We hire out walking aids at hill parks and to tour groups, and older customers ask for help on long climbs.
We want a powered hip exoskeleton, worn over clothes, that helps swing the thighs and ends above the knee.

1. We need 500 a year. It is a mid-priced product that must earn its cost back over several hire seasons, with a new user every day.
2. Each hip gives 6 N m in every stride's push and 18 N m in short peaks, and never holds back a leg that swings at 400°/s.
3. Each thigh moves at least 30° behind and 110° in front of standing, and 45° out to the side. Powered travel needs hard limits that don't rely on electronics.
4. The wearer can cut the drive with one press. Without power the legs swing freely.
5. It fits hips 350 to 400 mm across over clothes, set without tools, and thighs about 140 mm across above the knee.
6. Ready to wear, it weighs at most 3 kg. It is at most 600 mm wide, for our turnstiles, and stands at most 100 mm off the back, for coach seats.
7. It walks for two hours on a charge at a 32 W mean draw. It charges from our 25.2 V chargers with 5.5 x 2.1 mm plugs. The battery stays under 100 Wh, for air travel.
8. It stands drizzle and wiping down. A 100 N push on a hip unit, as from a door frame, must not make it rub. Nothing against the wearer exceeds 43 °C.
9. Our depot changes the waist padding or a whole leg with hand tools, without opening a drive.
10. It hangs from a store hook.
11. The maker is a small machining and assembly firm. It assembles by hand, and can pay only for simple moulds in two halves.

## Design

**What 18 N m does to a thigh and a waist**

The thigh is held 333 mm below the hip axis, so the 18 N m peak is 18/0.333 = 54 N there. That is easy on the leg. The harder question is where the opposite torque goes. In walking the two hips push opposite ways and a stiff frame can cancel most of it. When one hip pushes alone, the wearer's waist must supply the couple. With about 99 mm between the back plate and a support at the hip, that is 18/0.099, or about 180 N up at one and down at the other. The thigh's thrust can add to this, so I allow 250 N.

I first consider motors at the back with cables to the thighs. This makes slim hips, but cables only pull, and they wear in hire use. A motor on each hip axis drives both ways and leaves no cable across the joint. It costs width, so the drive has to be flat.

**A gear that lets the leg go**

Direct drive would need 18 N m from the motor itself. I estimate 0.079 N m/A for a 63 mm stator 14 mm long, so that means some 228 A. A worm or a high multi-stage ratio cuts the current but resists the unpowered leg. I choose one planetary stage: a 9-tooth sun, three 34-tooth planets and a fixed 78-tooth ring, 1 + 78/9 = 9.67 to 1. It fits inside the stator's bore, so the motor housing stays 80 mm across. At 2,315 rpm the hip can follow 1,437°/s.

At 28 A the peak is 28 × 0.079 × 9.67 = 21.4 N m before losses, and what exceeds 18 is kept for friction and saturation. A stator 12 mm long would give 18.4, or 17.8 after 3% of friction, which falls short. The sun passes 18/9.67 = 1.86 N m through a 3.75 mm root, about 180 MPa in shear, so sun and planets are case-hardened 16MnCr5, hobbed. The ring gear is 42CrMo4, keyed and bonded into an aluminium hub.

With the leg straight down, the 54 N acts 88 mm inboard of the drive, which tilts the output by about 5 N m. With the leg 45° out, the cuff lies 128 mm outboard instead, and the tilt grows to about 7 N m. A four-point bearing, 30 x 42 x 7, takes that alone in little depth. There is no brake, because the leg must swing.

A 7075 crank carries the torque out on the wearer's side of the pod. A dowelled block with two rubber pads stops it 1° beyond a range of 30° back and 130° forward. The brief asks for no more than 30° back, and few hips extend further. At 27 mm from the axis, a pad sees 18/0.027 = 667 N.

**From the pod into the wearer**

A soft belt alone would let the pods roll. So each drive sits on a 4 mm plate of 7075, clamped to a 12 x 25 x 1.5 mm tube of 6061 that bends round the hip and slides into a frame behind the back. Where the tube runs forward, 18 N m over its 558 mm³ section modulus is 32 MPa. The frame is the weaker link: the hip leads need two slots in its wall. I keep 12 mm of wall between them and estimate 130 MPa at their edges at peak, against a yield of 240. That is to be tested.

Each arm has four holes 12 mm apart. A sprung plunger drops into one, then screws down by hand and takes up the play. The belt must follow. On each pod a 10 mm post carries an acetal slider in a slot of a polypropylene hip plate, which is sewn to the belt. The 250 N bears on 13 x 2.5 mm of slot flank, 8 MPa, and no cloth bears on a pin.

**One driven joint, two free ones**

A straight bar down the thigh's side would push beside the leg's middle and turn the cuff round it. I twist the strut from the side to the front, so that the push passes through the middle of the thigh. A bent tube can't be flat at the hinge, flat against the front and hollowed towards the leg. Carbon would be lighter, but it needs hand lay-up for a thousand struts a year. An investment casting in A356 gives the twist directly. A fore-and-aft hinge under the pod lets the leg go 90° out and 60° in. A small pivot at the tip lets the cuff tilt 20° either way.

**Energy, leads and rain**

The 25.2 V charger points to six lithium cells in series: 21.6 V × 3.5 Ah = 76 Wh. Cells of 3.2 Ah would give 69 Wh, or 2.2 hours when new, and ageing would soon use up that margin. They lie as three pairs end to end in a staggered group, in a flame-retardant case on the frame. Each driver board sits on its motor, so only two supply leads and a data pair run to each hip. They go inside the arm, with a loop behind it that rolls as the width changes.

I leave the pods unvented to keep drizzle out. A thermistor in each winding therefore has to turn the motor down before the pod gets hot. Foam shuts the motor's room off from the crank's open slot, and lips close the seams.

**Making and servicing it**

At 500 a year, the pod shells and case repay two-plate moulds. Holes across the mould's opening, for buttons and jack, are drilled afterwards. Plates, clamps and cranks are milled, motor parts turned, foam die-cut, and cloth and plastic sheet laser-cut.

Each hip unit is built on the bench: gears into the hub, rotor lowered over the stator in a guided press, housing, plate, crank, board, arm, shells. The arms then slide into the frame, the case is filled and closed, and belt and legs go on last. They come off first, too. The belt is held by six M3 screws, four reached through vents in the back pad and two above it, and one M4 in each post. A leg is held by one pin and a clip.

**Against the brief**

The model that follows doesn't yet have three changes called for below, the altered stops, the crank's guard and a shorter strut. All hold up its release, and so does the controller's test named at the end.

- Volume: tooling and processes suit 500 a year. Cost: not costed. Life over several seasons: to be tested.
- Moulds in two halves: met for the plastic and rubber parts; for the twisted strut's wax pattern, to be tested.
- Torque: 6 N m a stride is to be tested, since held for long the thermistor cuts it. 18 N m is met on paper, as 3% of friction leaves 21.4 × 0.97 = 20.8; what saturation takes is to be tested.
- Speed: met, 1,437°/s against 400.
- Travel: met, 30° back, 130° forward, 90° out, against 30, 110 and 45.
- Hard limits: missed, as 30° back, the least that the brief allows, is still more than most hips extend, so for many wearers only the controller's setting protects the joint. The rear stop must be adjustable, from 30° back inwards, and set to each wearer with the pod closed; whether that fits beside the crank is still to be drawn. The front stop, at 131°, also lies beyond the 120° or so that most hips flex, so its face must move in towards the 110° asked for.
- Cut-off: met, the power button opens the motor supply. Free swing: to be tested; I estimate 0.3 N m of drag.
- Hip fit: met, 337 to 409 mm for the 350 to 400 asked, with four settings a side, without tools. Thigh: met, 140 mm, with a strap to adjust. Ending above the knee: missed for short wearers. The strut has one length, and the rear pad ends 64 + 269 + 8 + 48 = 389 mm below the hip axis, while hip to knee is about 0.245 of a person's height, or 368 mm at 1.5 m. A second, shorter strut must be drawn for them.
- Mass: to be weighed. My budget is 2.47 kg, and a heavier tally by groups gives 2.82 kg, which leaves 0.18 kg for the changes.
- Width: met, 529 mm of 600 at the widest setting. Depth: met, 63 mm to the case and 83 mm to the hanging loop, of 100.
- Battery: two hours are met on paper when new, 76/32 = 2.4 hours, but only if the pack gives its full charge; to be tested. The diode in the charging line keeps it below 25.2 V, and what that costs must be worked out. The cells' data sheet must be checked for the motors' peak current. Ageing uses up the margin in time, so the depot fits a new pack once a charge gives under 2 × 32 = 64 Wh. The limit of 100 Wh and the charger's plug are met.
- Drizzle: to be tested. It sheds splashes and is not waterproof. Wiping down: not shown; grades of foam and cloth that don't soak up cleaner must still be chosen.
- 100 N push: to be tested. Six ribs in each outer shell stand on the motor housing.
- 43 °C: to be tested.
- Depot changes: met. Hook: met, by a webbing loop on the belt.

Two weak spots remain. The crank's slot is open and could pinch a finger. A guard must close it through the crank's whole swing; its room beside the stops has to be worked out. And the back plate and case can't take one hip's peak by themselves: the belt must share it, so a loosely worn belt is a fault that staff have to check for. The controller therefore turns the drives down whenever the main board's motion sensor feels the frame tip under a push, and tries this gently at switch-on; to be tested.

design.py (build123d, millimetres) builds the pieces and their assembly, and ends with product, the parts list, where each made piece names the folder of its shop programs. Its other words: bodies: what moves as one, the first standing still; joins: how the copies of a body hold; joints: a tree, each at 0 in the pose drawn; stops: copies that meet at the end of a range; couples: gears, screws, belts and cables; cables: drawn only; order: each copy with the way it comes from, and how far; show: about six seconds of the product at work; stands: false if it is held, hung or bolted down; slings: cloth or cord fast to two bodies; carries: the load of its use; yearly: how many are made in a year; spec: the ratings, loads, sizes and flows of such a product; drives: what moves each axis; tools: tool points with their payload. Part 1 of 3:

FILE: design.py
"""Hip-assist walking exoskeleton: a belt and waist frame, two planetary hip drives, two struts and two thigh cuffs."""
import math
from functools import cache

from build123d import *


# Axes and pose. x is forward, y to the wearer's left.
RIGHT, LEFT = SIDES = (-1, 1)
HIP_Z, HIP_Y = 384, 188
FRAME_TILT, POD_LEAN = 25, 12
FRAME_BACK, FRAME_UP = 145, 68  # from the hip axis to the rear frame, along and across the side arm
STANDING = -6  # the crank's angle when the wearer stands
FLEXION = {RIGHT: 20, LEFT: 71}
ABDUCTION = {RIGHT: 5, LEFT: 0}
CUFF_TILT = {RIGHT: 10, LEFT: 4}
HIP_RANGE, ABDUCTION_RANGE, CUFF_RANGE = (-30, 130), (-60, 90), (-20, 20)
WIDTH_STEP, WIDTH_STEPS, SWIVEL_RANGE = 12, 3, (-5, 5)

# Fits and holes
LEAD = 0.3
PRESS, PINCH = 0.05, 0.02  # interference of the rotor ring, and of pins and bushes
GLUE, SLIP, SEAT = 0.06, 0.06, 0.025  # play of bonded seats, pilots and bonded bearing rings
CLEAR = {2: 2.2, 3: 3.4, 4: 4.2, 5: 5.2}
PITCH = {2: 0.4, 3: 0.5, 4: 0.7, 5: 0.8, 8: 0.75}
SINK_D = 6.8  # ISO 10642 M3
WALL, DRAFT, ROOT_R, BOARD_T, WEB = 1.6, 1, 0.5, 1.6, 1.2

# Planetary stage, 9.67 : 1. Heights run outward from the output bearing's face
MODULE, SUN_TEETH, PLANET_TEETH, RING_TEETH = 0.5, 9, 34, 78
SUN_SHIFT, BACKLASH, SPLINE_PLAY = 0.5, 0.03, 0.04
PLANET_R = MODULE * (RING_TEETH - PLANET_TEETH) / 2
RATIO = 1 + RING_TEETH / SUN_TEETH
GEAR_Z, PLANET_W, END_PLAY = 8.6, 7.5, 0.1
DISC_Z = GEAR_Z + PLANET_W + 2 * END_PLAY
SUN_D, PLANET_D, RING_D, RING_BORE, RING_W = 5.8, MODULE * (PLANET_TEETH + 2), 43, MODULE * (RING_TEETH - 2), 8
OUTPUT_BEARING, ROTOR_BEARING, SUN_BEARING, NEEDLES = (30, 42, 7), (30, 37, 4), (3, 7, 3), (3, 5, 7)
RACE_D = NEEDLES[1] + 0.01  # the needles run on an ISO 8734 pin, which is m6, so their play is in the planet's bore
ROTOR_BEARING_Z, SUN_BEARING_Z = DISC_Z + 1, 5.2
DISC_TOP = ROTOR_BEARING_Z + ROTOR_BEARING[2]
CARRIER_D, CARRIER_BORE, POCKET_D, POST_R, POST_BORE = 33, 6, 19, 12, 18
PILOT_D, PILOT_DEPTH, FLANGE_R, PIN_D, PLANET_PIN_L = 12, 2, 12, 3, 20
DISC_BORE, DISC_SEAT_D, DISC_SEAT_Z = 12, 4.2, 19
POST_THREAD, POST_DRILL, DOWEL_DEPTH, DOWEL_L = 6.2, 7.4, 4.2, 8
KEY_W, KEY_L = 2, 8  # DIN 6885 A; it keys the ring gear, and lies in the stator hub's wall, flush under the stator

# Outer-rotor motor, 18 teeth and 20 poles, in an 80 mm housing
SLOTS, POLES = 18, 20
HUB_D, STATOR_D, STACK_Z, STACK_L = 46, 63, 9, 14
STATOR_FLAT = 22.5  # a flat in its bore clocks the stator and leaves its yoke whole
SEAT_FLAT, KEY_R = STATOR_FLAT - GLUE / 2, (HUB_D - GLUE) / 2 - KEY_W
AIR_GAP, ROTOR_BORE, ROTOR_D, ROTOR_Z, ROTOR_L = 0.35, 66.5, 70, 9, 17.5
SKIRT_D, RIM_BORE, FINGER_Z, POLE_ARC, POLE_ROOM, SPLINE_LEAD = 42, 64, 21, 15, 8.8, 0.5
WEB_Z, SPLINE_Z, MAGNET_Z, MAGNET_D, MAGNET_L = 25.7, 21.8, 27.3, 6, 2.5
VENT_R, VENT_D, VENTS = 26.5, 9, 12
HUB_RELIEF, ROTOR_RELIEF = (HUB_D + 2.5, 67), (11, 35.2)
MOTOR_D, HUB_FLANGE, FLANGE_Z, HOUSING_Z, HOUSING_BORE, HOUSING_D, FIXING_R = 80, 81, 2, 3.5, 70.8, 73, 37.7
FIXING_ANGLES = (35, 90, 150, -150, -90, -35)  # uneven, so that hub and housing fit one way only
LUG_W, LUG_TOP, FLOOR_Z, ROOF_Z, DRIVER_Z = 7, 15, 28, 29.2, 32
LUG_THREAD, LUG_DRILL, LEAD_NOTCH = 8, 9.5, (14, 4)
STAND_R, STAND_D, ENCODER_WINDOW = 27, 5, 30
DRIVER_D, TAB_END, TAB_W = 62, 53, 40

# Pod. x runs up the neck from the hip axis, z outward. Rows: x, half width, crown, fullness.
POD_ROWS = [(0, 46, 42.5, 1), (6, 45.6, 42.5, 1), (13, 44.5, 42.5, 1), (23, 42.5, 42.3, 1), (38, 39, 41.5, 1), (57, 35, 38, 0.95),
            (76, 31.5, 32, 0.85), (95, 27.5, 25, 0.8), (112, 23, 19.5, 0.75), (124, 19.5, 17, 0.7), (134, 18, 16, 0.7)]
POD_IN, POD_SEAM, POD_FACE, GUARD_T = -11, -2, 40.5, 2
LIP_H, LIP_GAP, SLOT_END = 1.3, (78, 138), 52
SHELL_SCREWS = [(78, 15), (78, -15), (134, 0)]
BOSS_D, BOSS_PILOT, WELL_D = 6, 2.3, 6.6
DOME_RIBS, DOME_RIB_T, DOME_SEAT, DOME_TOE, DOME_PLAY = (55, 105, 155, -155, -105, -55), 0.9, 4, 3, 0.2
STEADY_X, STEADY_D, STEADY_HEAD, STEADY_WELL, STEADY_BOSS = 54, 10, (22, 1.5), (8, 2.4), 13.6
SLIDER, SLIDER_PLAY, HIP_PLATE_T, HIP_PLATE_PLAY = (16, 14, 1.5), 0.3, 2.5, (0.2, 0.5)  # the plate's play: to the pod, to the post's head
BAFFLE_T, BAFFLE_BORE, BAFFLE_SQUEEZE = 2, 79.2, 0.2

# Drive carrier, arm clamp and stops
PLATE_T, PLATE_D, PLATE_BORE = 4, 84, 38.5
PLATE_NECK = [(20, 30), (82, 20.5), (104, 10), (141, 7)]
PLATE_WINDOWS = [(40, 26, 12, 90), (79, 34, 18, 0), (114, 28, 8, 0)]  # middle, length, width, angle
PLATE_VENTS, PLATE_VENT = (120, 180, 240), (26, 12)  # degrees long, width
STOP_T, STOP_PIN, STOP_PAD, STOP_REACH, STOP_MARGIN, STOP_SINK = 7, (4, 10), (20, 6, 2), 27, 1, 0.5  # reach: along the crank
STOP_DOWELS, STOP_SCREW, STOP_WAIST = [(18.5, 22), (18.5, -22)], (26, 0), [(31.5, 5), (20.5, 9)]
ANGLE_RING, ANGLE_SENSOR, SENSOR_X, SENSOR_GROOVE, SENSOR_LEAD = (37, 2), (6, 4.5, 2), 21.5, (5, 2.2), (43, 8)
HUB_FLAT, POLE_NOTCH = 15.5, 1  # a flat on the crank's hub clocks the ring magnet
CLAMP_BACK, CLAMP_L, CLAMP_WIDE, CLAMP_NARROW, CLAMP_H, CLAMP_EDGE = 75, 34, 39, 30, 15.8, 0.8
CLAMP_WAIST, CLAMP_BLEND, CLAMP_BEVEL = 25, 60, 2.5
CLAMP_GAP = 0.2  # under the clamp's legs, so that its screws squeeze the arm
CLAMP_SCREWS, CLAMP_DOWELS, CLAMP_DOWEL = [(12, 0), (26, 0)], [(5, 15.5), (5, -15.5)], (2.5, 8)

# Crank and abduction hinge
HINGE_R, KNUCKLE, KNUCKLE_ROUND, FORK_W, FORK_GAP, FORK_ROOT = 64, 16, 6, 50, 34.6, 55.5
CRANK_BACK, CRANK_FACE, CRANK_D, CRANK_W, CRANK_FLARE = -8, -2.8, 35, 26, (42, 51)
CRANK_WINDOW, GLIDE_T = (32, 24, 12), 0.8  # window: middle, length, width
KEEP_Z, KEEP_BORE, KEEP_SHOULDER, KEEP_HEAD, KEEP_THREAD = -3.5, 14, (4, 4), (7, 3), 7  # ISO 7379 shoulder screw on the hip axis
HINGE_D, BUSH, EYE_D, EYE_W = 6, (8, 12, 8, 1), 14, 32  # bush: outside, flange, length, flange thickness
HEEL_W, HEEL_REACH = 12, 11
PIN_HEAD, CLIP_GROOVE, CLIP_T = (9, 1.5), 5, 0.7  # DIN 6799 5

# Strut, from the hinge. Rows: drop, forward, inward, width, thickness, twist.
STRUT_ROWS = [(2, 0, 0, 31, 12, 0), (30, -1, 0, 31, 11, 0), (65, -2, 1, 28, 10, 3), (100, -1, 4, 25, 10, 10), (130, 6, 8, 25, 10, 20),
              (166, 23, 19, 27, 10, 40), (208, 46, 42, 29, 9, 62), (236, 61, 69, 29, 9, 80), (255, 68, 85, 26, 9, 88), (269, 70, 88, 23, 8, 90)]
FLUTE = [0, 7.5, 6, 6, 5.5, 5, 4.5, 4.5, 1.5, 0]  # depth of the hollow on the thigh's side, for each row
TIP_DROP, TIP_X, TIP_Y = STRUT_ROWS[-1][:3]
TIP_D, TIP_T = 25, 10
CUFF_EYE_D, CUFF_EYE_L, CUFF_EYE_REACH, STUD_L = 10, 13.7, 8, 16  # the eye's heel meets the cuff plate at 20 degrees
TENON, TENON_L, TENON_PLAY, TIP_WASHER = (7, 5.5, 1.5), 5, 0.1, (10, 1)  # the eye's flat-sided neck clocks the cuff; ISO 7089 M5

# Cuff. Pad rows: degrees from the pad's middle, half height.
THIGH_R, PAD_T, STRAP_W = 70, 6, 38
CUFF_R, CUFF_T, CUFF_W, CUFF_H, CUFF_SLOT = THIGH_R + PAD_T + WEB, 3, 114, 48, (44, 51)
PIVOT_X, PIVOT_Z, LUG_GAP, LUG_T, CUFF_PIN_L = CUFF_R + CUFF_T + 7, 8, 10.4, 2.8, 16
FRONT_PAD = [(0, 23), (40, 23), (72, 23), (84, 29), (96, 41), (108, 46), (118, 47)]
REAR_PAD = [(0, 48), (15, 46), (30, 34), (46, 14)]
THIGH_BUCKLE, BUCKLE_AT, BUCKLE_T, BAR_D = (STRAP_W, 19), -72, 8, 3  # webbing, half the distance between the bars
FOLD = (BAR_D + WEB) / 2 + 0.05  # webbing's middle radius round a bar
LOCK_BAR, LOCK_BOSS = (0.7, 4), 5.2  # the ladder lock's second bar: above the buckle's back, and beyond the first bar
STRAP_TAIL, HEM_L = (-102, -40), 16

# Waist frame. Its origin is the middle of the rear frame, x along the side arms.
ARM_T, ARM_H, ARM_WALL, ARM_CORNER, ARM_BEND = 12, 25, 1.5, 2.5, 36
ARM_START, ARM_Y, ARM_END = 18, HIP_Y + PLATE_T / 2 + ARM_T / 2, FRAME_BACK - CLAMP_BACK
FRAME_L, FRAME_PLAY, FRAME_WALL, FRAME_FLOOR, FRAME_SPINE = 296, 0.4, 1.8, 1.8, 5.5
ARM_LEAD, MOUTH_LEAD = 0.8, 0.5  # chamfers on the arm's end and in the frame's mouths
LINER_T, LINER_L, LINER_SEAM, LINER_TAB, LINER_HOLE = 0.5, 100, 6, 18, 5
LINED, BORE_Z = LINER_T + FRAME_PLAY / 2, FRAME_PLAY / 2  # the plunger clamps the arm down on the liner's floor
FRAME_X = ARM_T / 2 + LINED + FRAME_WALL
FRAME_LOW, FRAME_TOP = BORE_Z - ARM_H / 2 - LINED - FRAME_FLOOR, BORE_Z + ARM_H / 2 + LINED + FRAME_SPINE
SPINE_Z = FRAME_TOP - FRAME_SPINE / 2
SPINE_RELIEFS, LEAD_SLOT = [(0, 34.5), (41.5, 56.5), (63.5, 83.5), (119, FRAME_L / 2)], (23, 8)
PLUNGER_Y, PLUNGER_LIFT, PLUNGER_TURN, INDEX_D, STOP_Y, STOP_SLOT = 110, 4, 180, 4.7, 62, 4.2
CLINCH_HOLE, CLINCH_H = 4.2, 1.5  # self-clinching nut M3
LUMBAR_ROW, COVER_SCREW_Y, LID_SCREW_Z = (-60, -38, 38, 60), 87, 69
LUMBAR_INSERTS = [(y, LID_SCREW_Z) for y in LUMBAR_ROW[::3]]
LUMBAR_SCREWS = [(y, SPINE_Z) for y in LUMBAR_ROW] + LUMBAR_INSERTS
SLEEVE_D, SLEEVE_BORE, SLEEVE_FLANGE, SLEEVE_HOLE, INSERT = 4.5, 3.2, (9, 0.8), 4.8, (4, 4)
CORE_D, CORE_PITCH, LOOP_R, LOOP_Y, RISER_Y = 1.8, 2, 6.5, ARM_START - 3, 77  # the hip leads and their rolling loop
LEAD_CLIP, LEAD_CLIP_Y, LEAD_RISE, BUNG_T = (7, 10, 9), 42, 7, 5  # the leads rise to pass the clamp screws
GUIDE_L, GUIDE_T, GUIDE_PLAY, GUIDE_ARCH = 32, 6, 0.4, (6, 2.5)  # arch over each screw: width, crown

# Rear case. Profile corners: x, z, radius.
CASE_L, CASE_LOW, CASE_TOP, CASE_EDGE, LID_X = 196, -18.5, 78, 3.5, -12.5
CASE_FRONT, LIP_PLAY = FRAME_X + WALL, 0.1
HUMP = [(-30.5, 6, 14), (-38, 43, 11), (LID_X, 44, 3)]
RIDGE_L, RIDGE_Z, RIDGE_X = 186, -2, (-23, -30)  # root, tip
CELLS, CELL_D, PACK_L = [(-19, 13), (-23, 31), (-4.5, 31)], 19, 136
CRADLE_Y, RIB_T, PACK_PAD = (-34, 34), 1.2, (120, 12)
BUTTON_AT, JACK_AT, PANEL_HOLE = (-24.5, 31.5), (0, 54), 8.2
MAIN_BOARD, MAIN_X, MAIN_Z = (104, 32), 2.2, 58
MAIN_SCREWS = [(x, y) for x in (-33, 33) for y in (-12, 12)]
SOUND_AT, SOUND_SLOT, MEMBRANE = (0, 60), (12, 1.5), (18, 14, 0.3)

# Connectors: the socket's length, width and height, and how far the plug stands out
HIP_LINK, PHASE_LINK, BATTERY_LINK, CHARGE_LINK, SIGNAL_LINK = (10, 15.6, 4.8, 11), (12, 12, 5.2, 8), (13, 10.2, 5.2, 8), (10, 9.6, 4.8, 11), (4.3, 4, 2.9, 3)
HIP_POLES = {"red": 4.5, "black": 1.5, "green": -3}  # across both plugs of a hip lead: pin 1 the motor rail, pin 2 ground, pins 3 and 4 the CAN pair
DRIVER_SOCKETS, ANGLE_SOCKET = {"Hip": 11.4, "Phase": -11.4, "Signal": 0}, (49, -0.5)
MAIN_SOCKET_Y = {"Hip": 7.5, "Battery": -8.5, "Charge": -8.5}
BUTTON_SOCKET = (26, 0)
SOCKET_HOLES = {"Hip": (3, 4.6, (-2.35, 2.35)), "Charge": (3, 4.6, (0,)), "Phase": (1.9, 14.2, (-3.5, 0, 3.5)), "Battery": (1.9, 13.1, (-2.5, 2.5))}  # size, behind the mouth, across

# Belt. Rows: degrees round from the back panel's edge, top and bottom edge below the gusset's apex.
LUMBAR_T, SKIN_T, FOAM_T = 3, 0.5, 5
BELT_T = FOAM_T + 2 * SKIN_T
BELT_BACK, BELT_HALF = CASE_FRONT + LUMBAR_T + BELT_T, HIP_Y + POD_IN - HIP_PLATE_PLAY[0] - HIP_PLATE_T - BELT_T
BELT_REAR_R, BELT_FRONT_R, BELT_APEX, GUSSET, BACK_PANEL = 92, 110, 142, 17, 45
BELT_ROWS = [(-BACK_PANEL, 55, 176), (-15, 56, 166), (0, 63, 159), (15, 75, 157), (30, 77, 156), (45, 69, 156), (60, 56, 175), (75, 49, 203),
             (90, 47, 225), (98, 47, 229), (107, 48, 215), (122, 52, 171), (137, 58, 153), (152, 65, 149), (163, 72, 144), (172, 87, 129)]
HIP_PLATE_ROWS = [(74, 122, 195), (90, 112, 215), (98, 112, 218), (105, 114, 208), (111, 122, 190)]
HEAD_ROOM = 10
LUMBAR_OUTLINE = [(24, -31), (62, -16), (134, -8), (134, 58), (96, 64), (62, 85)]
LUMBAR_VENTS = [(y, z) for z, reach in ((-3, 48), (38, 64), (66, 48)) for y in range(-reach, reach + 1, 16)]
WING_VENTS = [(side * y, z) for side in SIDES for y in (84, 98, 112) for z in (10, 38)]
LUMBAR_PAD, LUMBAR_PAD_Z = (148, 76, 8), 26
WAIST_BUCKLE, WAIST_DROP, WAIST_WIDE, WAIST_TAPER = (50, 26), 101, 84, (51, 101)  # buckle: webbing, half the distance between the bars
WAIST_FROM, WAIST_TAIL = 6, 9  # degrees from the gusset to the strap's sewn end, and to its free one
KEEPER_AT, KEEPER, KEEPER_SLOT, KEEPER_DROP = 17, (32, 96, 3), (4, 72), 93
HANGER_W, HANGER_FOOT, HANGER_TIP = 20, 68, (-50, 117)


# ---------------------------------------------------------------- helpers
def polar(radius, angle):
    return radius * math.cos(math.radians(angle)), radius * math.sin(math.radians(angle))


def circle_of(radius, count, start=0):
    return [polar(radius, start + 360 * k / count) for k in range(count)]


def drafted(depth):
    return depth * math.tan(math.radians(DRAFT))


def level(z):
    return Plane.XY.offset(z)


def across(x):
    """The plane at x on which sketches are drawn in y and z."""
    return Plane.YZ.offset(x)


def broken(corners):
    """The points (diameter, z) of a turned outline; a third number is that corner's chamfer."""
    points = []
    for k, (d, z, *edge) in enumerate(corners):
        for other in (corners[k - 1], corners[(k + 1) % len(corners)]) if edge else [None]:
            way = Vector((other[0] - d) / 2, other[1] - z).normalized() * edge[0] if edge else Vector()
            points.append((d + 2 * way.X, z + way.Y))
    return points


def half_section(corners):
    with BuildSketch(Plane.XZ) as section:
        with BuildLine():
            Polyline([(d / 2, z) for d, z in broken(corners)], close=True)
        make_face()
    return section.sketch


def rounded(corners):
    """A polygon whose corners (x, y, radius) are rounded."""
    with BuildSketch() as shape:
        with BuildLine():
            Polyline([c[:2] for c in corners], close=True)
        make_face()
        for x, y, radius in corners:
            if radius:
                fillet(shape.vertices().sort_by_distance((x, y, 0))[0], radius)
    return shape.sketch


def drill(places, d, start, end):
    """Holes along z between two heights, in the piece that is being built."""
    with Locations([(x, y, (start + end) / 2) for x, y in places]):
        Cylinder(d / 2, abs(end - start), mode=Mode.SUBTRACT)


def recess(inside, outside, start, end):
    """An annular groove about z between two heights, in the piece that is being built."""
    revolve(half_section([(inside, start), (outside, start), (outside, end), (inside, end)]), mode=Mode.SUBTRACT)


def sink(places, d, face, way):
    """90 degree countersinks of diameter d in a face that looks up (1) or down (-1)."""
    with Locations([Pos(x, y, face) * Rot(90 + 90 * way, 0, 0) for x, y in places]):
        Cone(d / 2, 0.5, d / 2 - 0.5, align=(Align.CENTER, Align.CENTER, Align.MIN), mode=Mode.SUBTRACT)


def post(places, d, tip, root, mode=Mode.ADD, plane=Plane.XY):
    """Drafted bosses or wells, d across at the tip."""
    with Locations([plane.location * Pos(x, y, tip) * Rot(0 if root > tip else 180, 0, 0) for x, y in places]):
        Cone(d / 2, d / 2 + drafted(abs(root - tip)), abs(root - tip), align=(Align.CENTER, Align.CENTER, Align.MIN), mode=mode)


def pilot(places, d, mouth, end, plane=Plane.XY):
    """Cored holes for tapping screws, d across a little way in, with half the usual draft."""
    with Locations([plane.location * Pos(x, y, mouth) for x, y in places]):
        Cone(d / 2 + 0.03, d / 2 + 0.03 - 0.55 * drafted(end - mouth), end - mouth, align=(Align.CENTER, Align.CENTER, Align.MIN), mode=Mode.SUBTRACT)


def gear_flanks(teeth, root_d, tip_d, shift=0.0, thinner=0.0):
    """For each tooth of a 20 degree involute wheel, its rising and its falling flank as points."""
    angle, pitch_r = math.radians(20), MODULE * teeth / 2
    base = pitch_r * math.cos(angle)
    half = (MODULE * (math.pi / 2 + 2 * shift * math.tan(angle)) - thinner) / (2 * pitch_r) + math.tan(angle) - angle
    flank = []
    for k in range(6):
        r = (root_d + (tip_d - root_d) * k / 5) / 2
        roll = math.acos(min(base / r, 1))
        flank.append((r, math.degrees(half - math.tan(roll) + roll)))
    return [([polar(r, 360 * n / teeth - a) for r, a in flank], [polar(r, 360 * n / teeth + a) for r, a in flank[::-1]]) for n in range(teeth)]


def gear_outline(flanks):
    (rise, fall), (following, _) = flanks[:2]
    with BuildLine() as tooth:
        Spline(rise)
        RadiusArc(rise[-1], fall[0], -math.hypot(*fall[0]))
        Spline(fall)
        Line(fall[-1], following[0])
    with BuildSketch() as wheel:
        make_face([edge.rotate(Axis.Z, 360 * k / len(flanks)) for k in range(len(flanks)) for edge in tooth.edges()])
    return wheel.sketch


def course(turns):
    """The straights (start, end, heading) of a band that runs round turns (x, y, radius); a positive radius turns left."""
    straights = []
    for (x0, y0, r0), (x1, y1, r1) in zip(turns, turns[1:]):
        heading = math.degrees(math.atan2(y1 - y0, x1 - x0) - math.asin((r1 - r0) / math.hypot(x1 - x0, y1 - y0)))
        left = Vector(polar(1, heading + 90))
        straights.append((Vector(x0, y0) - left * r0, Vector(x1, y1) - left * r1, heading))
    return straights


def swept(before, after, radius):
    """The signed angle of a turn between two headings."""
    return (after - before) % 360 if radius > 0 else -((before - after) % 360)


def band(turns, thickness=WEB):
    """The edge view of webbing or sheet that follows these turns."""
    straights = course(turns)
    with BuildSketch() as edge:
        with BuildLine():
            for off in (thickness / 2, -thickness / 2):
                for start, end, heading in straights:
                    Line(start + polar(off, heading + 90), end + polar(off, heading + 90))
                for (x, y, r), before, after in zip(turns[1:], straights, straights[1:]):
                    angle = swept(before[2], after[2], r)
                    ThreePointArc([Vector(x, y) + polar(off - r, before[2] + 90 + angle * f) for f in (0, 0.5, 1)])
            for point, heading in (straights[0][::2], straights[-1][1:]):
                Line(point + polar(thickness / 2, heading + 90), point + polar(thickness / 2, heading - 90))
        make_face()
    return edge.sketch


def webbing(turns, width, thickness=WEB):
    with BuildPart() as strap:
        extrude(band(turns, thickness), width / 2, both=True)
    return strap.part


def eased(rows, at):
    """The values of a table at a place between its rows, on a curve that doesn't overshoot."""
    k = max(i for i in range(len(rows) - 1) if rows[i][0] <= at)
    span = rows[k + 1][0] - rows[k][0]
    t, values = (at - rows[k][0]) / span, []
    for column in range(1, len(rows[0])):
        rates = [(b[column] - a[column]) / (b[0] - a[0]) for a, b in zip(rows, rows[1:])]
        slopes = [0, *(2 * p * q / (p + q) if p * q > 0 else 0 for p, q in zip(rates, rates[1:])), rates[-1]]
        values.append((1 - t) ** 2 * ((1 + 2 * t) * rows[k][column] + t * span * slopes[k])
                      + t * t * ((3 - 2 * t) * rows[k + 1][column] + (t - 1) * span * slopes[k + 1]))
    return values


def wrapped(panels, depth, thickness, corner=0):
    """A soft sheet; each of its panels is lofted through stations (plane, low, high)."""
    with BuildPart() as sheet:
        for stations in panels:
            for plane, low, high in stations:
                with BuildSketch(plane), Locations((depth, low)):
                    Rectangle(thickness, high - low, align=Align.MIN)
            loft()
        if corner:
            ends = [plane.from_local_coords((depth + thickness / 2, h)) for plane, *heights in (panels[0][0], panels[-1][-1]) for h in heights]
            fillet([min(sheet.edges(), key=lambda e: (e @ 0.5 - end).length) for end in ends], corner)
    return sheet.part


# ---------------------------------------------------------------- hip actuator
FIXINGS = [polar(FIXING_R, a) for a in FIXING_ANGLES]
STANDS = circle_of(STAND_R, 3, 60)
PLANETS = circle_of(PLANET_R, 3)
POSTS = circle_of(POST_R, 3, 60)
FLANGE_SCREWS = circle_of(FLANGE_R, 6, 30)
FLANGE_DOWELS = [polar(FLANGE_R, a) for a in (60, -60)]
ROTOR_VENTS = circle_of(VENT_R, VENTS)
STACK_TOP, PLANET_ROOM = STACK_Z + STACK_L, 2 * PLANET_R + PLANET_D + 0.8
SUN_ROOT = MODULE * (SUN_TEETH + 2 * SUN_SHIFT - 2.5)
SUN_FLANKS = gear_flanks(SUN_TEETH, SUN_ROOT, SUN_D, SUN_SHIFT)
SPLINE_FLANKS = gear_flanks(SUN_TEETH, SUN_ROOT + 0.25, SUN_D + SPLINE_PLAY, SUN_SHIFT, -SPLINE_PLAY)
PLANET_FLANKS = gear_flanks(PLANET_TEETH, MODULE * (PLANET_TEETH - 2.5), PLANET_D, thinner=BACKLASH)
RING_FLANKS = gear_flanks(RING_TEETH, RING_BORE + 0.02, MODULE * (RING_TEETH + 2.5), thinner=-BACKLASH)

HUB_OUTSIDE = [(HUB_D - SLIP, LEAD, LEAD), (HUB_D - SLIP, FLANGE_Z), (HUB_FLANGE, FLANGE_Z), (HUB_FLANGE, HOUSING_Z), (HOUSING_BORE - SLIP, HOUSING_Z),
               (HOUSING_BORE - SLIP, HOUSING_Z + 1, LEAD), (HUB_RELIEF[0], HOUSING_Z + 1), (HUB_RELIEF[0], STACK_Z), (HUB_D - GLUE, STACK_Z), (HUB_D - GLUE, STACK_TOP, LEAD)]
HUB_INSIDE = [(RING_D, STACK_TOP, LEAD), (RING_D, GEAR_Z), (PLANET_ROOM, GEAR_Z), (PLANET_ROOM, GEAR_Z - 0.5), (39.5, GEAR_Z - 0.5), (39.5, OUTPUT_BEARING[2]),
              (OUTPUT_BEARING[1] + SEAT, OUTPUT_BEARING[2]), (OUTPUT_BEARING[1] + SEAT, LEAD, LEAD)]


def key_outline():
    with BuildSketch(across(KEY_R)) as outline, Locations((0, STACK_Z + KEY_L / 2)):
        SlotOverall(KEY_L, KEY_W, rotation=90)
    return outline.sketch


def keyway():
    """Through the piece that is being built."""
    with Locations((KEY_R + KEY_W / 2, 0)):
        Box(KEY_W + SLIP, KEY_W, 4 * STACK_TOP, mode=Mode.SUBTRACT)


def make_stator_hub():
    with BuildPart() as hub:
        revolve(half_section(HUB_OUTSIDE + HUB_INSIDE))
        recess(*HUB_RELIEF, HOUSING_Z, HOUSING_Z + 1)
        drill(FIXINGS, 3.2, FLANGE_Z, HOUSING_Z)
        extrude(key_outline(), KEY_W, mode=Mode.SUBTRACT)
        with BuildSketch(Plane.XZ):  # the stator's flat, with its lead-in
            Polygon((-SEAT_FLAT, STACK_Z), (-SEAT_FLAT, STACK_TOP - LEAD), (LEAD - SEAT_FLAT, STACK_TOP), (-HUB_D, STACK_TOP), (-HUB_D, STACK_Z), align=None)
        extrude(amount=HUB_D / 2, both=True, mode=Mode.SUBTRACT)
    return hub.part


HOUSING_OUTSIDE = [(MOTOR_D, HOUSING_Z), (MOTOR_D, LUG_TOP), (HOUSING_D, LUG_TOP), (HOUSING_D, ROOF_Z, 0.5), (2 * STAND_R + 7, ROOF_Z), (2 * STAND_R + 7, DRIVER_Z)]
HOUSING_INSIDE = [(ENCODER_WINDOW, DRIVER_Z), (ENCODER_WINDOW, FLOOR_Z), (HOUSING_BORE, FLOOR_Z), (HOUSING_BORE, HOUSING_Z, LEAD)]


def lug_outline():
    with BuildSketch() as lugs:
        Circle(HOUSING_D / 2 + 0.2)
        with Locations([Rot(0, 0, a) * Pos(FIXING_R, 0) for a in FIXING_ANGLES]):
            Rectangle(10, LUG_W)
        fillet([v for v in lugs.vertices() if math.hypot(v.X, v.Y) < FIXING_R and abs(v.Y) > 1], 3.5)
    return lugs.sketch


def make_motor_housing():
    with BuildPart() as housing:
        revolve(half_section(HOUSING_OUTSIDE + HOUSING_INSIDE))
        extrude(lug_outline(), ROOF_Z, mode=Mode.INTERSECT)
        with BuildSketch(level(ROOF_Z)), Locations(STANDS):
            Circle(STAND_D / 2)
        extrude(amount=DRIVER_Z - ROOF_Z)
        with Locations((HOUSING_BORE / 2, 0, HOUSING_Z)):  # way out for the stator's leads
            Box(8, LEAD_NOTCH[0], 2 * LEAD_NOTCH[1], mode=Mode.SUBTRACT)
        drill(FIXINGS, 3, HOUSING_Z, HOUSING_Z + LUG_THREAD)
        drill(FIXINGS, 3 - PITCH[3], HOUSING_Z, HOUSING_Z + LUG_DRILL)
        drill(STANDS, 2, FLOOR_Z, DRIVER_Z)
    return housing.part


ROTOR_OUTSIDE = [(SKIRT_D, ROTOR_BEARING_Z, LEAD), (SKIRT_D, FINGER_Z), (ROTOR_BORE + PRESS, FINGER_Z, LEAD), (ROTOR_BORE + PRESS, ROTOR_Z + ROTOR_L),
                 (ROTOR_D, ROTOR_Z + ROTOR_L), (ROTOR_D, MAGNET_Z), (10, MAGNET_Z), (10, MAGNET_Z + 1.5)]
ROTOR_INSIDE = [(0, SPLINE_Z), (ROTOR_RELIEF[1], SPLINE_Z), (ROTOR_RELIEF[1], DISC_TOP), (ROTOR_BEARING[1] + SEAT, DISC_TOP), (ROTOR_BEARING[1] + SEAT, ROTOR_BEARING_Z, LEAD)]


def make_rotor_hub():
    """Its rim is pressed into the rotor ring, and ends in fingers that space the magnets; its skirt keeps the grease in the stator hub."""
    with BuildPart() as hub:
        revolve(half_section(ROTOR_OUTSIDE + [(0, ROTOR_OUTSIDE[-1][1])] + ROTOR_INSIDE))
        recess(SKIRT_D, RIM_BORE, FINGER_Z, WEB_Z)
        recess(*ROTOR_RELIEF, SPLINE_Z, WEB_Z)
        with BuildSketch(level(FINGER_Z)), PolarLocations(ROTOR_BORE / 2, POLES, POLE_ARC / 2):
            Rectangle(5, POLE_ROOM)
        extrude(amount=STACK_TOP - FINGER_Z, mode=Mode.SUBTRACT)
        drill([(0, 0)], MAGNET_D + 0.1, MAGNET_Z, DRIVER_Z)
        drill(ROTOR_VENTS, VENT_D, WEB_Z, MAGNET_Z)
        sink([(0, 0)], SUN_ROOT + 2 * SPLINE_LEAD, SPLINE_Z, -1)
        extrude(gear_outline(SPLINE_FLANKS), DRIVER_Z, mode=Mode.SUBTRACT)
    return hub.part


def sleeve(outside, bore, length, edge=LEAD):
    return [(outside, 0, edge), (outside, length, edge), (bore, length, edge), (bore, 0, edge)]


def make_rotor_ring():
    with BuildPart() as ring:
        revolve(half_section(sleeve(ROTOR_D, ROTOR_BORE, ROTOR_L)))
    return ring.part


SUN_JOURNAL, SUN_SHOULDER = SUN_BEARING[0] - SEAT, SUN_BEARING_Z + SUN_BEARING[2]
SUN_OUTSIDE = [(SUN_JOURNAL, SUN_BEARING_Z, LEAD), (SUN_JOURNAL, SUN_SHOULDER), (3.7, SUN_SHOULDER), (3.7, GEAR_Z + END_PLAY)]
SUN_END = MAGNET_Z - END_PLAY


def make_sun_shaft():
    """Its teeth run on as the spline that the rotor hub drives."""
    with BuildPart() as sun:
        extrude(level(GEAR_Z + END_PLAY) * gear_outline(SUN_FLANKS), SUN_END - GEAR_Z - END_PLAY)
        revolve(half_section([(SUN_D - 2 * SPLINE_LEAD, SUN_END), (SUN_D + 2, SUN_END - SPLINE_LEAD - 1), (SUN_D + 2, SUN_END)]), mode=Mode.SUBTRACT)
        revolve(half_section(SUN_OUTSIDE + [(0, GEAR_Z + END_PLAY), (0, SUN_BEARING_Z)]))
    return sun.part


def make_planet():
    with BuildPart() as planet:
        extrude(gear_outline(PLANET_FLANKS), PLANET_W)
        drill([(0, 0)], RACE_D, 0, PLANET_W)
        sink([(0, 0)], RACE_D + 2 * LEAD, 0, -1)
        sink([(0, 0)], RACE_D + 2 * LEAD, PLANET_W, 1)
    return planet.part


def make_ring_gear():
    """Keyed and bonded in the stator hub, so that it doesn't swell the stator's seat."""
    with BuildPart() as ring:
        revolve(half_section([(RING_D - SEAT, 0, LEAD), (RING_D - SEAT, RING_W, LEAD), (RING_BORE - 1, RING_W), (RING_BORE - 1, 0)]))
        extrude(gear_outline(RING_FLANKS), RING_W, mode=Mode.SUBTRACT)
        keyway()
    return ring.part


CARRIER_OUTSIDE = [(OUTPUT_BEARING[0] - SEAT, 0, LEAD), (OUTPUT_BEARING[0] - SEAT, OUTPUT_BEARING[2]), (CARRIER_D, OUTPUT_BEARING[2]), (CARRIER_D, DISC_Z)]
CARRIER_INSIDE = [(CARRIER_BORE, DISC_Z), (CARRIER_BORE, PILOT_DEPTH), (PILOT_D, PILOT_DEPTH), (PILOT_D, 0, LEAD)]


def make_planet_carrier():
    with BuildPart() as carrier:
        revolve(half_section(CARRIER_OUTSIDE + CARRIER_INSIDE))
        drill(PLANETS, POCKET_D, GEAR_Z, DISC_Z)
        drill([(0, 0)], POST_BORE, GEAR_Z, DISC_Z)
        drill([(0, 0)], SUN_BEARING[1] + SEAT, SUN_BEARING_Z, GEAR_Z)
        sink([(0, 0)], SUN_BEARING[1] + 2 * LEAD, GEAR_Z, 1)
        drill(PLANETS, PIN_D - PINCH, 0, GEAR_Z)
        drill(FLANGE_SCREWS, 3, 0, GEAR_Z)
        drill(FLANGE_DOWELS, PIN_D - PINCH, 0, DOWEL_DEPTH)
        drill(FLANGE_DOWELS, PIN_D - 0.2, 0, DOWEL_DEPTH + 0.6)
        sink(PLANETS + FLANGE_DOWELS, PIN_D + 2 * LEAD, 0, -1)
        drill(POSTS, 2, DISC_Z - POST_THREAD, DISC_Z)
        drill(POSTS, 2 - PITCH[2], DISC_Z - POST_DRILL, DISC_Z)
    return carrier.part


DISC_OUTSIDE = [(32, DISC_Z), (32, ROTOR_BEARING_Z), (ROTOR_BEARING[0] - SEAT, ROTOR_BEARING_Z), (ROTOR_BEARING[0] - SEAT, DISC_TOP, LEAD)]


def make_carrier_disc():
    with BuildPart() as disc:
        revolve(half_section(DISC_OUTSIDE + [(DISC_BORE, DISC_TOP), (DISC_BORE, DISC_Z)]))
        drill(PLANETS, PIN_D + 0.02, DISC_Z, DISC_TOP)
        sink(PLANETS, PIN_D + 2 * LEAD, DISC_Z, -1)
        drill(POSTS, CLEAR[2], DISC_Z, DISC_TOP)
        drill(POSTS, DISC_SEAT_D, DISC_SEAT_Z, DISC_TOP)
    return disc.part


def driver_outline():
    with BuildSketch() as outline:
        Circle(DRIVER_D / 2)
        Rectangle(TAB_END, TAB_W, align=(Align.MIN, Align.CENTER))
        fillet(outline.vertices(), 1.5)
    return outline.sketch


def socket_holes(kind, mouth, y):
    d, behind, offsets = SOCKET_HOLES[kind]
    drill([(mouth - math.copysign(behind, mouth), y + offset) for offset in offsets], d, 0, BOARD_T)


def make_driver_board():
    with BuildPart() as board:
        extrude(driver_outline(), BOARD_T)
        drill(STANDS, CLEAR[2], 0, BOARD_T)
        for kind in ("Hip", "Phase"):
            socket_holes(kind, TAB_END, DRIVER_SOCKETS[kind])
    return board.part


# ---------------------------------------------------------------- pod, drawn for the right hip
ARM_ANGLE = 90 - FRAME_TILT - POD_LEAN
STOP_ANGLE = STANDING - POD_LEAN + sum(HIP_RANGE) / 2  # opposite the middle of the crank's swing
STOP_FACE = Rot(0, 0, 180 - (HIP_RANGE[1] - HIP_RANGE[0]) / 2 - STOP_MARGIN) * Pos(STOP_REACH, -CRANK_W / 2 - STOP_PAD[2])


def moved(place, points):
    return [tuple((place * Pos(*p)).position)[:2] for p in points]


STOPS, STOP_THREADS = moved(Rot(0, 0, STOP_ANGLE), STOP_DOWELS), moved(Rot(0, 0, STOP_ANGLE), [STOP_SCREW])


def stop_outline():
    heel, toe, back = moved(STOP_FACE, [(-STOP_PAD[0] / 2, 0), (STOP_PAD[0] / 2, 0), (STOP_PAD[0] / 2, -3)])
    half = [(*STOP_WAIST[1], 7), (*heel, 0), (*toe, 0), (*back, 2), (*STOP_WAIST[0], 6)]
    return rounded([(x, -y, r) for x, y, r in half] + half[::-1])


def make_stop_block():
    """Its two padded faces end the crank's swing just beyond the controller's range, and the inner shell rests on it"""
    with BuildPart() as block:
        extrude(stop_outline(), STOP_T, dir=(0, 0, -1))
        drill(STOP_DOWELS, STOP_PIN[0] + 0.02, -STOP_T, 0)
        sink(STOP_DOWELS, STOP_PIN[0] + 2 * LEAD, 0, 1)
        drill([STOP_SCREW], CLEAR[3], -STOP_T, 0)
        sink([STOP_SCREW], SINK_D + 2 * STOP_SINK, -STOP_T, -1)
    return block.part


def make_stop_pad():
    with BuildPart() as pad:
        with BuildSketch():
            RectangleRounded(*STOP_PAD[:2], 0.5)
        extrude(amount=STOP_PAD[2])
    return pad.part


def clamp_place(side=RIGHT):
    return Rot(0, 0, -side * ARM_ANGLE) * Pos(CLAMP_BACK, side * FRAME_UP)


def on_clamp(places):
    return moved(clamp_place(), places)


def clamp_outline(more=0.0):
    half = [(-more, CLAMP_WIDE / 2 + more, 4 + more), (CLAMP_WAIST, CLAMP_NARROW / 2 + more, CLAMP_BLEND - more), (CLAMP_L + more, CLAMP_NARROW / 2 + more, 1 + more)]
    return rounded([(x, -y, r) for x, y, r in half] + half[::-1])


def carrier_outline():
    (x0, y0), (x1, y1), (x2, y2), (x3, y3) = PLATE_NECK
    flank = [(0, CLAMP_WIDE / 2), (CLAMP_WAIST, CLAMP_NARROW / 2), (CLAMP_L, CLAMP_NARROW / 2)]
    low, low_waist, low_end, high, high_waist, high_end = on_clamp(flank + [(x, -y) for x, y in flank])
    root = Vector(low) + (Vector(low) - Vector(low_waist)) * ((low[1] - y1) / (low_waist[1] - low[1]))
    neck = rounded([(x0, -y0, 0), (x1, -y1, 8), (x2, -y2, 20), (x3, -y3, 6), (x3, y3, 6), (*high, 3.5), (*high_waist, CLAMP_BLEND), (*high_end, 1),
                    (*low_end, 1), (*low_waist, CLAMP_BLEND), (root.X, root.Y, 5), (x0, y0, 0)])
    with BuildSketch() as outline:
        Circle(PLATE_D / 2)
        add(neck)
        fillet([v for v in outline.vertices() if abs(math.hypot(v.X, v.Y) - PLATE_D / 2) < 0.01], 12)
    return outline.sketch


def carrier_windows():
    with BuildSketch() as windows:
        for x, length, width, angle in PLATE_WINDOWS:
            with Locations((x, 0)):
                SlotOverall(length, width, rotation=angle)
    return windows.sketch


def carrier_vents():
    span, width = PLATE_VENT
    with BuildLine() as middles:
        for angle in PLATE_VENTS:
            CenterArc((0, 0), (HUB_D + PLATE_D) / 4, angle - span / 2, span)
    with BuildSketch() as vents:
        for middle in middles.edges():
            SlotArc(middle, width)
    return vents.sketch


@cache
def make_drive_carrier_right():
    """Carries the actuator on the side arm; its lip keeps the output bearing in."""
    face = PLATE_T / 2
    with BuildPart() as plate:
        extrude(carrier_outline(), face, both=True)
        extrude(carrier_windows(), face, both=True, mode=Mode.SUBTRACT)
        extrude(carrier_vents(), face, both=True, mode=Mode.SUBTRACT)
        drill([(0, 0)], PLATE_BORE, -face, face)
        drill([(0, 0)], HUB_D, 0, face)
        chamfer([e for e in plate.edges().filter_by(GeomType.CIRCLE).group_by(Axis.Z)[-1] if abs(e.radius - HUB_D / 2) < 0.01], LEAD)
        drill(FIXINGS + SHELL_SCREWS, CLEAR[3], -face, face)
        sink(FIXINGS, SINK_D, -face, -1)
        drill(STOPS, STOP_PIN[0] - PINCH, -face, face)
        sink(STOPS, STOP_PIN[0] + 2 * LEAD, -face, -1)
        drill(STOP_THREADS, 3, -face, face)
        with Locations((0, 0, -face)):  # for the angle sensor and its lead
            Box(PLATE_WINDOWS[0][0], *SENSOR_GROOVE, align=(Align.MIN, Align.CENTER, Align.MIN), mode=Mode.SUBTRACT)
        drill([*on_clamp(CLAMP_SCREWS), (STEADY_X, 0)], 4, -face, face)
        drill(on_clamp(CLAMP_DOWELS), CLAMP_DOWEL[0] - PINCH, -face, face)
        sink(on_clamp(CLAMP_DOWELS), CLAMP_DOWEL[0] + 2 * LEAD, face, 1)
    return plate.part


def other_hand(piece):
    with BuildPart() as twin:
        mirror(piece, about=Plane.XZ)
    return twin.part


def make_drive_carrier_left():
    return other_hand(make_drive_carrier_right())


CHANNEL_W, CHANNEL_DEPTH = ARM_H + 0.3, ARM_T - CLAMP_GAP


def make_arm_clamp():
    with BuildPart() as clamp:
        extrude(clamp_outline(), CLAMP_H)
        chamfer(clamp.edges().group_by(Axis.Z)[-1], CLAMP_EDGE)
        with BuildSketch(Plane.XZ), Locations((CLAMP_L, CLAMP_H)):  # its end slopes down to the arm
            RegularPolygon(CLAMP_BEVEL, 4)
        extrude(amount=CLAMP_WIDE, both=True, mode=Mode.SUBTRACT)
        Box(3 * CLAMP_L, CHANNEL_W, 2 * CHANNEL_DEPTH, mode=Mode.SUBTRACT)
        chamfer(clamp.edges().filter_by(Axis.X).group_by(Axis.Z)[0].sort_by(SortBy.LENGTH)[-2:], LEAD)
        drill(CLAMP_SCREWS, CLEAR[4], 0, CLAMP_H)
        drill(CLAMP_DOWELS, CLAMP_DOWEL[0] + 0.02, 0, DOWEL_DEPTH)
        drill(CLAMP_DOWELS, CLAMP_DOWEL[0] - 0.2, 0, DOWEL_DEPTH + 0.6)
        sink(CLAMP_DOWELS, CLAMP_DOWEL[0] + 2 * LEAD, 0, -1)
    return clamp.part


def pod_section(row, inset, halves=(1, -1)):
    x, half, crown, full = row
    base, half, crown = POD_SEAM - 1 - inset / 2, half - inset, crown - inset
    rise = full * (crown - base)
    with BuildSketch(across(x)) as section:
        with BuildLine():
            for way in halves:
                Bezier((way * half, base), (way * (half - drafted(rise)), base + rise), (way * full * (half - 1), crown), (0, crown))
            Polyline((half, base), *([(-half, base)] if len(halves) == 2 else [(0, base), (0, crown)]))
        make_face()
    return section.sketch


@cache
def pod_body(inset):
    """The teardrop, so far inside its skin: a crowned loft between two round ends, with a flat face over the motor."""
    with BuildPart() as body:
        loft([pod_section(row, inset) for row in POD_ROWS])
        for row, way in ((POD_ROWS[0], 1), (POD_ROWS[-1], -1)):
            revolve(pod_section(row, inset, (1,)), Axis((row[0], 0, 0), (0, 0, way)), 180)
        split(bisect_by=level(POD_FACE - inset), keep=Keep.BOTTOM)
    return body.part


def pod_outline(inset, z):
    (start, big, *_), (end, small, *_) = POD_ROWS[0], POD_ROWS[-1]
    with BuildSketch(level(z)) as outline:
        with BuildLine():
            CenterArc((start, 0), big - inset, 90, 180)
            CenterArc((end, 0), small - inset, -90, 180)
            for way in (1, -1):
                Spline([(x, way * (half - inset)) for x, half, *_ in POD_ROWS], tangents=[(1, 0), (1, 0)])
        make_face()
    return outline.sketch


def clamp_notch():
    with BuildPart() as notch:
        loft([level(z) * clamp_place() * clamp_outline(0.3 + drafted(z - POD_SEAM)) for z in (POD_SEAM - 3, POD_FACE + 3)], ruled=True)
    return notch.part


def ear_notch():
    """Where the drive carrier's ear crosses the seam."""
    with BuildPart() as notch:
        with BuildSketch(Plane(clamp_place() * Pos(0, 0, POD_SEAM))), Locations((-7, 9)):
            Rectangle(26, 25)
        extrude(amount=PLATE_T + 0.3, taper=2 * DRAFT)
    return notch.part


def dome_rib():
    """It stands on the rim of the motor housing's roof, and its toe centres the dome on the housing's wall"""
    rim, foot, wall = HOUSING_D / 2, ROOF_Z - DOME_TOE, POD_ROWS[0][1]
    with BuildPart() as rib:
        with BuildSketch(level(foot)), Locations((rim, 0)):
            Rectangle(rim, DOME_RIB_T)
        extrude(amount=POD_FACE - foot, taper=-0.55 * DRAFT)
        with BuildSketch(Plane.XZ):
            Polygon((rim - DOME_SEAT, ROOF_Z), (rim + DOME_PLAY, ROOF_Z), (rim + DOME_PLAY + LEAD, foot), (wall, foot), (wall, POD_FACE),
                    (rim - DOME_SEAT - drafted(POD_FACE - ROOF_Z), POD_FACE), align=None)
        extrude(amount=WALL, both=True, mode=Mode.INTERSECT)
    return rib.part


@cache
def make_outer_shell_right():
    with BuildPart() as bosses:
        post(SHELL_SCREWS, BOSS_D - 0.4, PLATE_T / 2, POD_FACE)
        pilot(SHELL_SCREWS, BOSS_PILOT, PLATE_T / 2, POD_FACE)
        with Locations([Rot(0, 0, angle) for angle in DOME_RIBS]):
            add(dome_rib())
    with BuildPart() as room:
        add(pod_body(WALL))
        add(bosses.part, mode=Mode.SUBTRACT)
    with BuildPart() as shell:
        add(pod_body(0))
        split(bisect_by=level(POD_SEAM))
        add(room.part, mode=Mode.SUBTRACT)
        extrude(pod_outline(GUARD_T / 2, POD_SEAM - 1), LIP_H + 1.2, dir=(0, 0, 1), mode=Mode.SUBTRACT)  # rebate for the inner shell's lip
        add([clamp_notch(), ear_notch()], mode=Mode.SUBTRACT)
    return shell.part


def make_outer_shell_left():
    return other_hand(make_outer_shell_right())

def make_pod_baffle():
    """Closed-cell foam that shuts the motor's and driver's room off from the crank's slot"""
    with BuildPart() as baffle:
        with BuildSketch():
            add(pod_outline(WALL - BAFFLE_SQUEEZE, 0))
            Circle(BAFFLE_BORE / 2, mode=Mode.SUBTRACT)
            add(clamp_place() * clamp_outline(), mode=Mode.SUBTRACT)
            with Locations(*SHELL_SCREWS, (STEADY_X, 0)):
                Circle(BOSS_D / 2 - BAFFLE_SQUEEZE, mode=Mode.SUBTRACT)
            with Locations([(SENSOR_LEAD[0] - 4, way * SENSOR_LEAD[1]) for way in SIDES]):  # the sensor's lead, on either hand
                SlotOverall(11, 3, mode=Mode.SUBTRACT)
        extrude(amount=BAFFLE_T)
    return baffle.part


def crank_slot():
    with BuildPart() as slot:
        with BuildSketch(Plane.XZ):
            Polygon((-3 * SLOT_END, POD_IN + GUARD_T), (SLOT_END, POD_IN + GUARD_T), (SLOT_END + 2, 1), (-3 * SLOT_END, 1), align=None)
        extrude(amount=3 * SLOT_END, both=True)
    return slot.part


KEEP_WELL = KEEP_HEAD[0] + 1.4, KEEP_Z - KEEP_SHOULDER[1] + 0.6
STEADY_BORE = STEADY_D + 0.2


def make_inner_shell():
    """Keeps the crank and its stops off the wearer"""
    floor = POD_IN + GUARD_T
    with BuildPart() as shell:
        loft([pod_outline(1, POD_IN), pod_outline(0.2, POD_IN + 0.8), pod_outline(0, POD_SEAM)], ruled=True)
        extrude(pod_outline(GUARD_T / 2 + 0.15, POD_SEAM), LIP_H, dir=(0, 0, 1))
        loft([pod_outline(GUARD_T + 0.3, floor), pod_outline(GUARD_T + 0.1, 0)], ruled=True, mode=Mode.SUBTRACT)
        add(crank_slot(), mode=Mode.SUBTRACT)
        with Locations((sum(LIP_GAP) / 2, 0, POD_SEAM + LIP_H)):
            Box(LIP_GAP[1] - LIP_GAP[0], PLATE_D, 2 * LIP_H, mode=Mode.SUBTRACT)
        post(SHELL_SCREWS, WELL_D + 3, POD_SEAM, floor)
        post(SHELL_SCREWS, WELL_D, POD_SEAM - GUARD_T, POD_IN, Mode.SUBTRACT)
        drill(SHELL_SCREWS, CLEAR[3], POD_IN, 0)
        post([(STEADY_X, 0)], STEADY_BOSS, POD_SEAM, floor)  # it stands on the drive carrier, and guides the steady post
        post([(STEADY_X, 0)], STEADY_BORE, POD_SEAM, POD_IN, Mode.SUBTRACT)
        post([(0, 0)], KEEP_BORE - 1.8, KEEP_Z - 1, floor)  # a cup that hangs with play under the keeper screw's head
        post([(0, 0)], *KEEP_WELL, POD_IN, Mode.SUBTRACT)
        drill([(0, 0)], KEEP_SHOULDER[0] + 1.2, POD_IN, 0)
        fillet([e for e in shell.edges().filter_by(GeomType.CIRCLE) if e.is_closed and e.radius > WELL_D / 2 + 1 and abs(e.arc_center.Z - floor) < 0.01], ROOT_R * 0.8)
    return shell.part


STEADY_NECK = POD_IN - HIP_PLATE_T - sum(HIP_PLATE_PLAY)
STEADY_END = STEADY_NECK - STEADY_HEAD[1]
STEADY_SEAT = STEADY_END + STEADY_WELL[1]
STEADY_OUTSIDE = [(STEADY_D, -PLATE_T / 2, LEAD), (STEADY_D, STEADY_NECK), (STEADY_HEAD[0], STEADY_NECK, 0.5), (STEADY_HEAD[0], STEADY_END)]


def make_steady_post():
    """Screwed to the drive carrier, it is the slider's pivot; its head keeps the hip plate on the pod and hides the screw"""
    with BuildPart() as stud:
        revolve(half_section(STEADY_OUTSIDE + [(CLEAR[4], STEADY_END), (CLEAR[4], -PLATE_T / 2)]))
        drill([(0, 0)], STEADY_WELL[0], STEADY_END, STEADY_SEAT)
    return stud.part


def make_steady_slider():
    """It runs along the hip plate's slot as the width is set, and its flanks pass the drive's reaction up and down to the plate"""
    with BuildPart() as slider:
        with BuildSketch():
            RectangleRounded(*SLIDER)
            Circle(STEADY_BORE / 2, mode=Mode.SUBTRACT)
        extrude(amount=HIP_PLATE_T)
    return slider.part


# ---------------------------------------------------------------- leg
CRANK_END = HINGE_R + KNUCKLE / 2


def crank_outline():
    half = [(0, CRANK_W / 2, 0), (-CRANK_FLARE[0], CRANK_W / 2, 10), (-CRANK_FLARE[1], FORK_W / 2, 8), (-CRANK_END, FORK_W / 2, 0),
            (-CRANK_END, FORK_GAP / 2, 0), (-FORK_ROOT, FORK_GAP / 2, 3.2)]
    fork = rounded(half + [(x, -y, r) for x, y, r in half[::-1]])
    with BuildSketch() as outline:
        Circle(CRANK_D / 2)
        add(fork)
        fillet([v for v in outline.vertices() if -CRANK_D / 2 < v.X < 0], 10)
    return outline.sketch


def crank_window():
    with BuildSketch() as window, Locations((-CRANK_WINDOW[0], 0)):
        SlotOverall(*CRANK_WINDOW[1:])
    return window.sketch


def make_crank():
    with BuildPart() as crank:
        with BuildSketch(Plane.XZ):
            add(rounded([(-CRANK_END, CRANK_BACK, KNUCKLE_ROUND), (CRANK_D, CRANK_BACK, 0), (CRANK_D, CRANK_FACE, 0), (KNUCKLE - CRANK_END, CRANK_FACE, 0),
                         (KNUCKLE - CRANK_END, KNUCKLE / 2, KNUCKLE_ROUND), (-CRANK_END, KNUCKLE / 2, KNUCKLE_ROUND)]))
        extrude(amount=FORK_W, both=True)
        extrude(crank_outline(), KNUCKLE, both=True, mode=Mode.INTERSECT)
        extrude(crank_window(), KNUCKLE, both=True, mode=Mode.SUBTRACT)
        revolve(half_section([(0, CRANK_FACE), (CARRIER_D, CRANK_FACE), (CARRIER_D, 0), (PILOT_D - SLIP, 0), (PILOT_D - SLIP, PILOT_DEPTH - 0.3, LEAD), (0, PILOT_DEPTH - 0.3)]))
        with Locations((HUB_FLAT, 0, CRANK_FACE)):
            Box(CRANK_D, CRANK_D, KNUCKLE, align=(Align.MIN, Align.CENTER, Align.MIN), mode=Mode.SUBTRACT)
        drill([(0, 0)], KEEP_BORE, CRANK_BACK, KEEP_Z)
        drill([(0, 0)], 3, KEEP_Z, PILOT_DEPTH)
        drill(FLANGE_SCREWS, CLEAR[3], CRANK_BACK, 0)
        sink(FLANGE_SCREWS, SINK_D, CRANK_BACK, -1)
        drill(FLANGE_DOWELS, PIN_D + 0.02, CRANK_BACK, 0)
        sink(FLANGE_DOWELS, PIN_D + 2 * LEAD, 0, 1)
        with Locations((-HINGE_R, 0, 0)):
            Cylinder(HINGE_D / 2, FORK_W, rotation=(90, 0, 0), mode=Mode.SUBTRACT)
    return crank.part


def make_crank_glide():
    """A self-adhesive thrust face over the crank's back and screws, on which the inner shell slides when the hip presses it in"""
    with BuildPart() as glide:
        with BuildSketch():
            add(crank_outline())
            Circle(POD_ROWS[0][1] + 3, mode=Mode.INTERSECT)
            Circle(KEEP_BORE / 2, mode=Mode.SUBTRACT)
        extrude(amount=GLIDE_T)
    return glide.part


CLIP_AT = FORK_W + 0.2
HINGE_PIN_D, HINGE_PIN_L = HINGE_D - 0.03, CLIP_AT + 2.3


def make_hinge_pin():
    d, (head_d, head_t) = HINGE_PIN_D, PIN_HEAD
    with BuildPart() as pin:
        revolve(half_section([(0, -head_t), (head_d, -head_t, LEAD), (head_d, 0), (d, 0), (d, CLIP_AT), (CLIP_GROOVE, CLIP_AT), (CLIP_GROOVE, CLIP_AT + CLIP_T + 0.05),
                              (d, CLIP_AT + CLIP_T + 0.05), (d, HINGE_PIN_L, 0.5), (0, HINGE_PIN_L)]))
    return pin.part


def strut_section(row, flute):
    drop, x, y, width, thickness, twist = row
    with BuildSketch(Plane((x, y, -drop), x_dir=polar(1, twist), z_dir=(0, 0, 1))) as section:
        with BuildLine():
            points = [(u * width / 2, v * thickness / 2 - flute * max(v, 0) ** 3) for u, v in circle_of(1, 16, -90)]
            Spline(points[:9], tangents=[(1, 0), (-1, 0)])
            Spline(points[8:] + points[:1], tangents=[(-1, 0), (1, 0)])
        make_face()
    return section.sketch


@cache
def strut_casting():
    with BuildPart() as tip:
        with Locations((TIP_X, TIP_Y, -TIP_DROP)):
            Cylinder(TIP_D / 2, TIP_T, rotation=(0, 90, 0))
        fillet(tip.edges().filter_by(GeomType.CIRCLE), 3)
    with BuildPart() as strut:
        loft([strut_section(row, flute) for row, flute in zip(STRUT_ROWS, FLUTE)])
        Cylinder(EYE_D / 2, EYE_W, rotation=(0, -90, 0))
        outward, inward = -CRANK_FACE - 0.1, (HINGE_R - FORK_ROOT - 0.1) / math.sin(math.radians(-ABDUCTION_RANGE[0]))
        with BuildSketch(Plane.YZ):  # two heels that meet the crank at the hinge's ends
            Polygon((-HEEL_REACH, outward), (-HEEL_REACH, 0), (-4, -8), (4, -8), (inward, -2.5), (inward, 0), (4, outward), align=None)
        extrude(amount=HEEL_W / 2, both=True)
        add(tip.part)
    return strut.part


@cache
def make_strut_right():
    with BuildPart() as strut:
        add(strut_casting())
        Cylinder((BUSH[0] - PINCH) / 2, EYE_W, rotation=(0, 90, 0), mode=Mode.SUBTRACT)
        chamfer([e for e in strut.edges().filter_by(GeomType.CIRCLE) if abs(e.radius - BUSH[0] / 2) < PINCH], LEAD)
        with BuildSketch(across(TIP_X)), Locations((TIP_Y, -TIP_DROP)):
            RectangleRounded(*TENON)
        extrude(amount=TIP_T, both=True, mode=Mode.SUBTRACT)
    return strut.part


def make_strut_left():
    return other_hand(make_strut_right())


CUFF_EYE = [(CUFF_EYE_D, -CUFF_EYE_L, LEAD), (CUFF_EYE_D, 0), (TENON[0] + 1, 0), (TENON[0] + 1, TENON_L, 1), (5, TENON_L), (5, STUD_L, 0.6)]


def tenon_outline():
    with BuildSketch() as outline:
        RectangleRounded(TENON[1] - TENON_PLAY, TENON[0] - TENON_PLAY, TENON[2])
    return outline.sketch


def make_cuff_eye():
    with BuildPart() as eye:
        revolve(half_section(CUFF_EYE + [(0, STUD_L), (0, -CUFF_EYE_L)]))
        with BuildSketch():
            Circle(CUFF_EYE_D)
            add(tenon_outline(), mode=Mode.SUBTRACT)
        extrude(amount=TENON_L, mode=Mode.SUBTRACT)
        with Locations((0, 0, -CUFF_EYE_REACH)):
            Cylinder(PIN_D / 2, 2 * CUFF_EYE_D, rotation=(90, 0, 0), mode=Mode.SUBTRACT)
    return eye.part
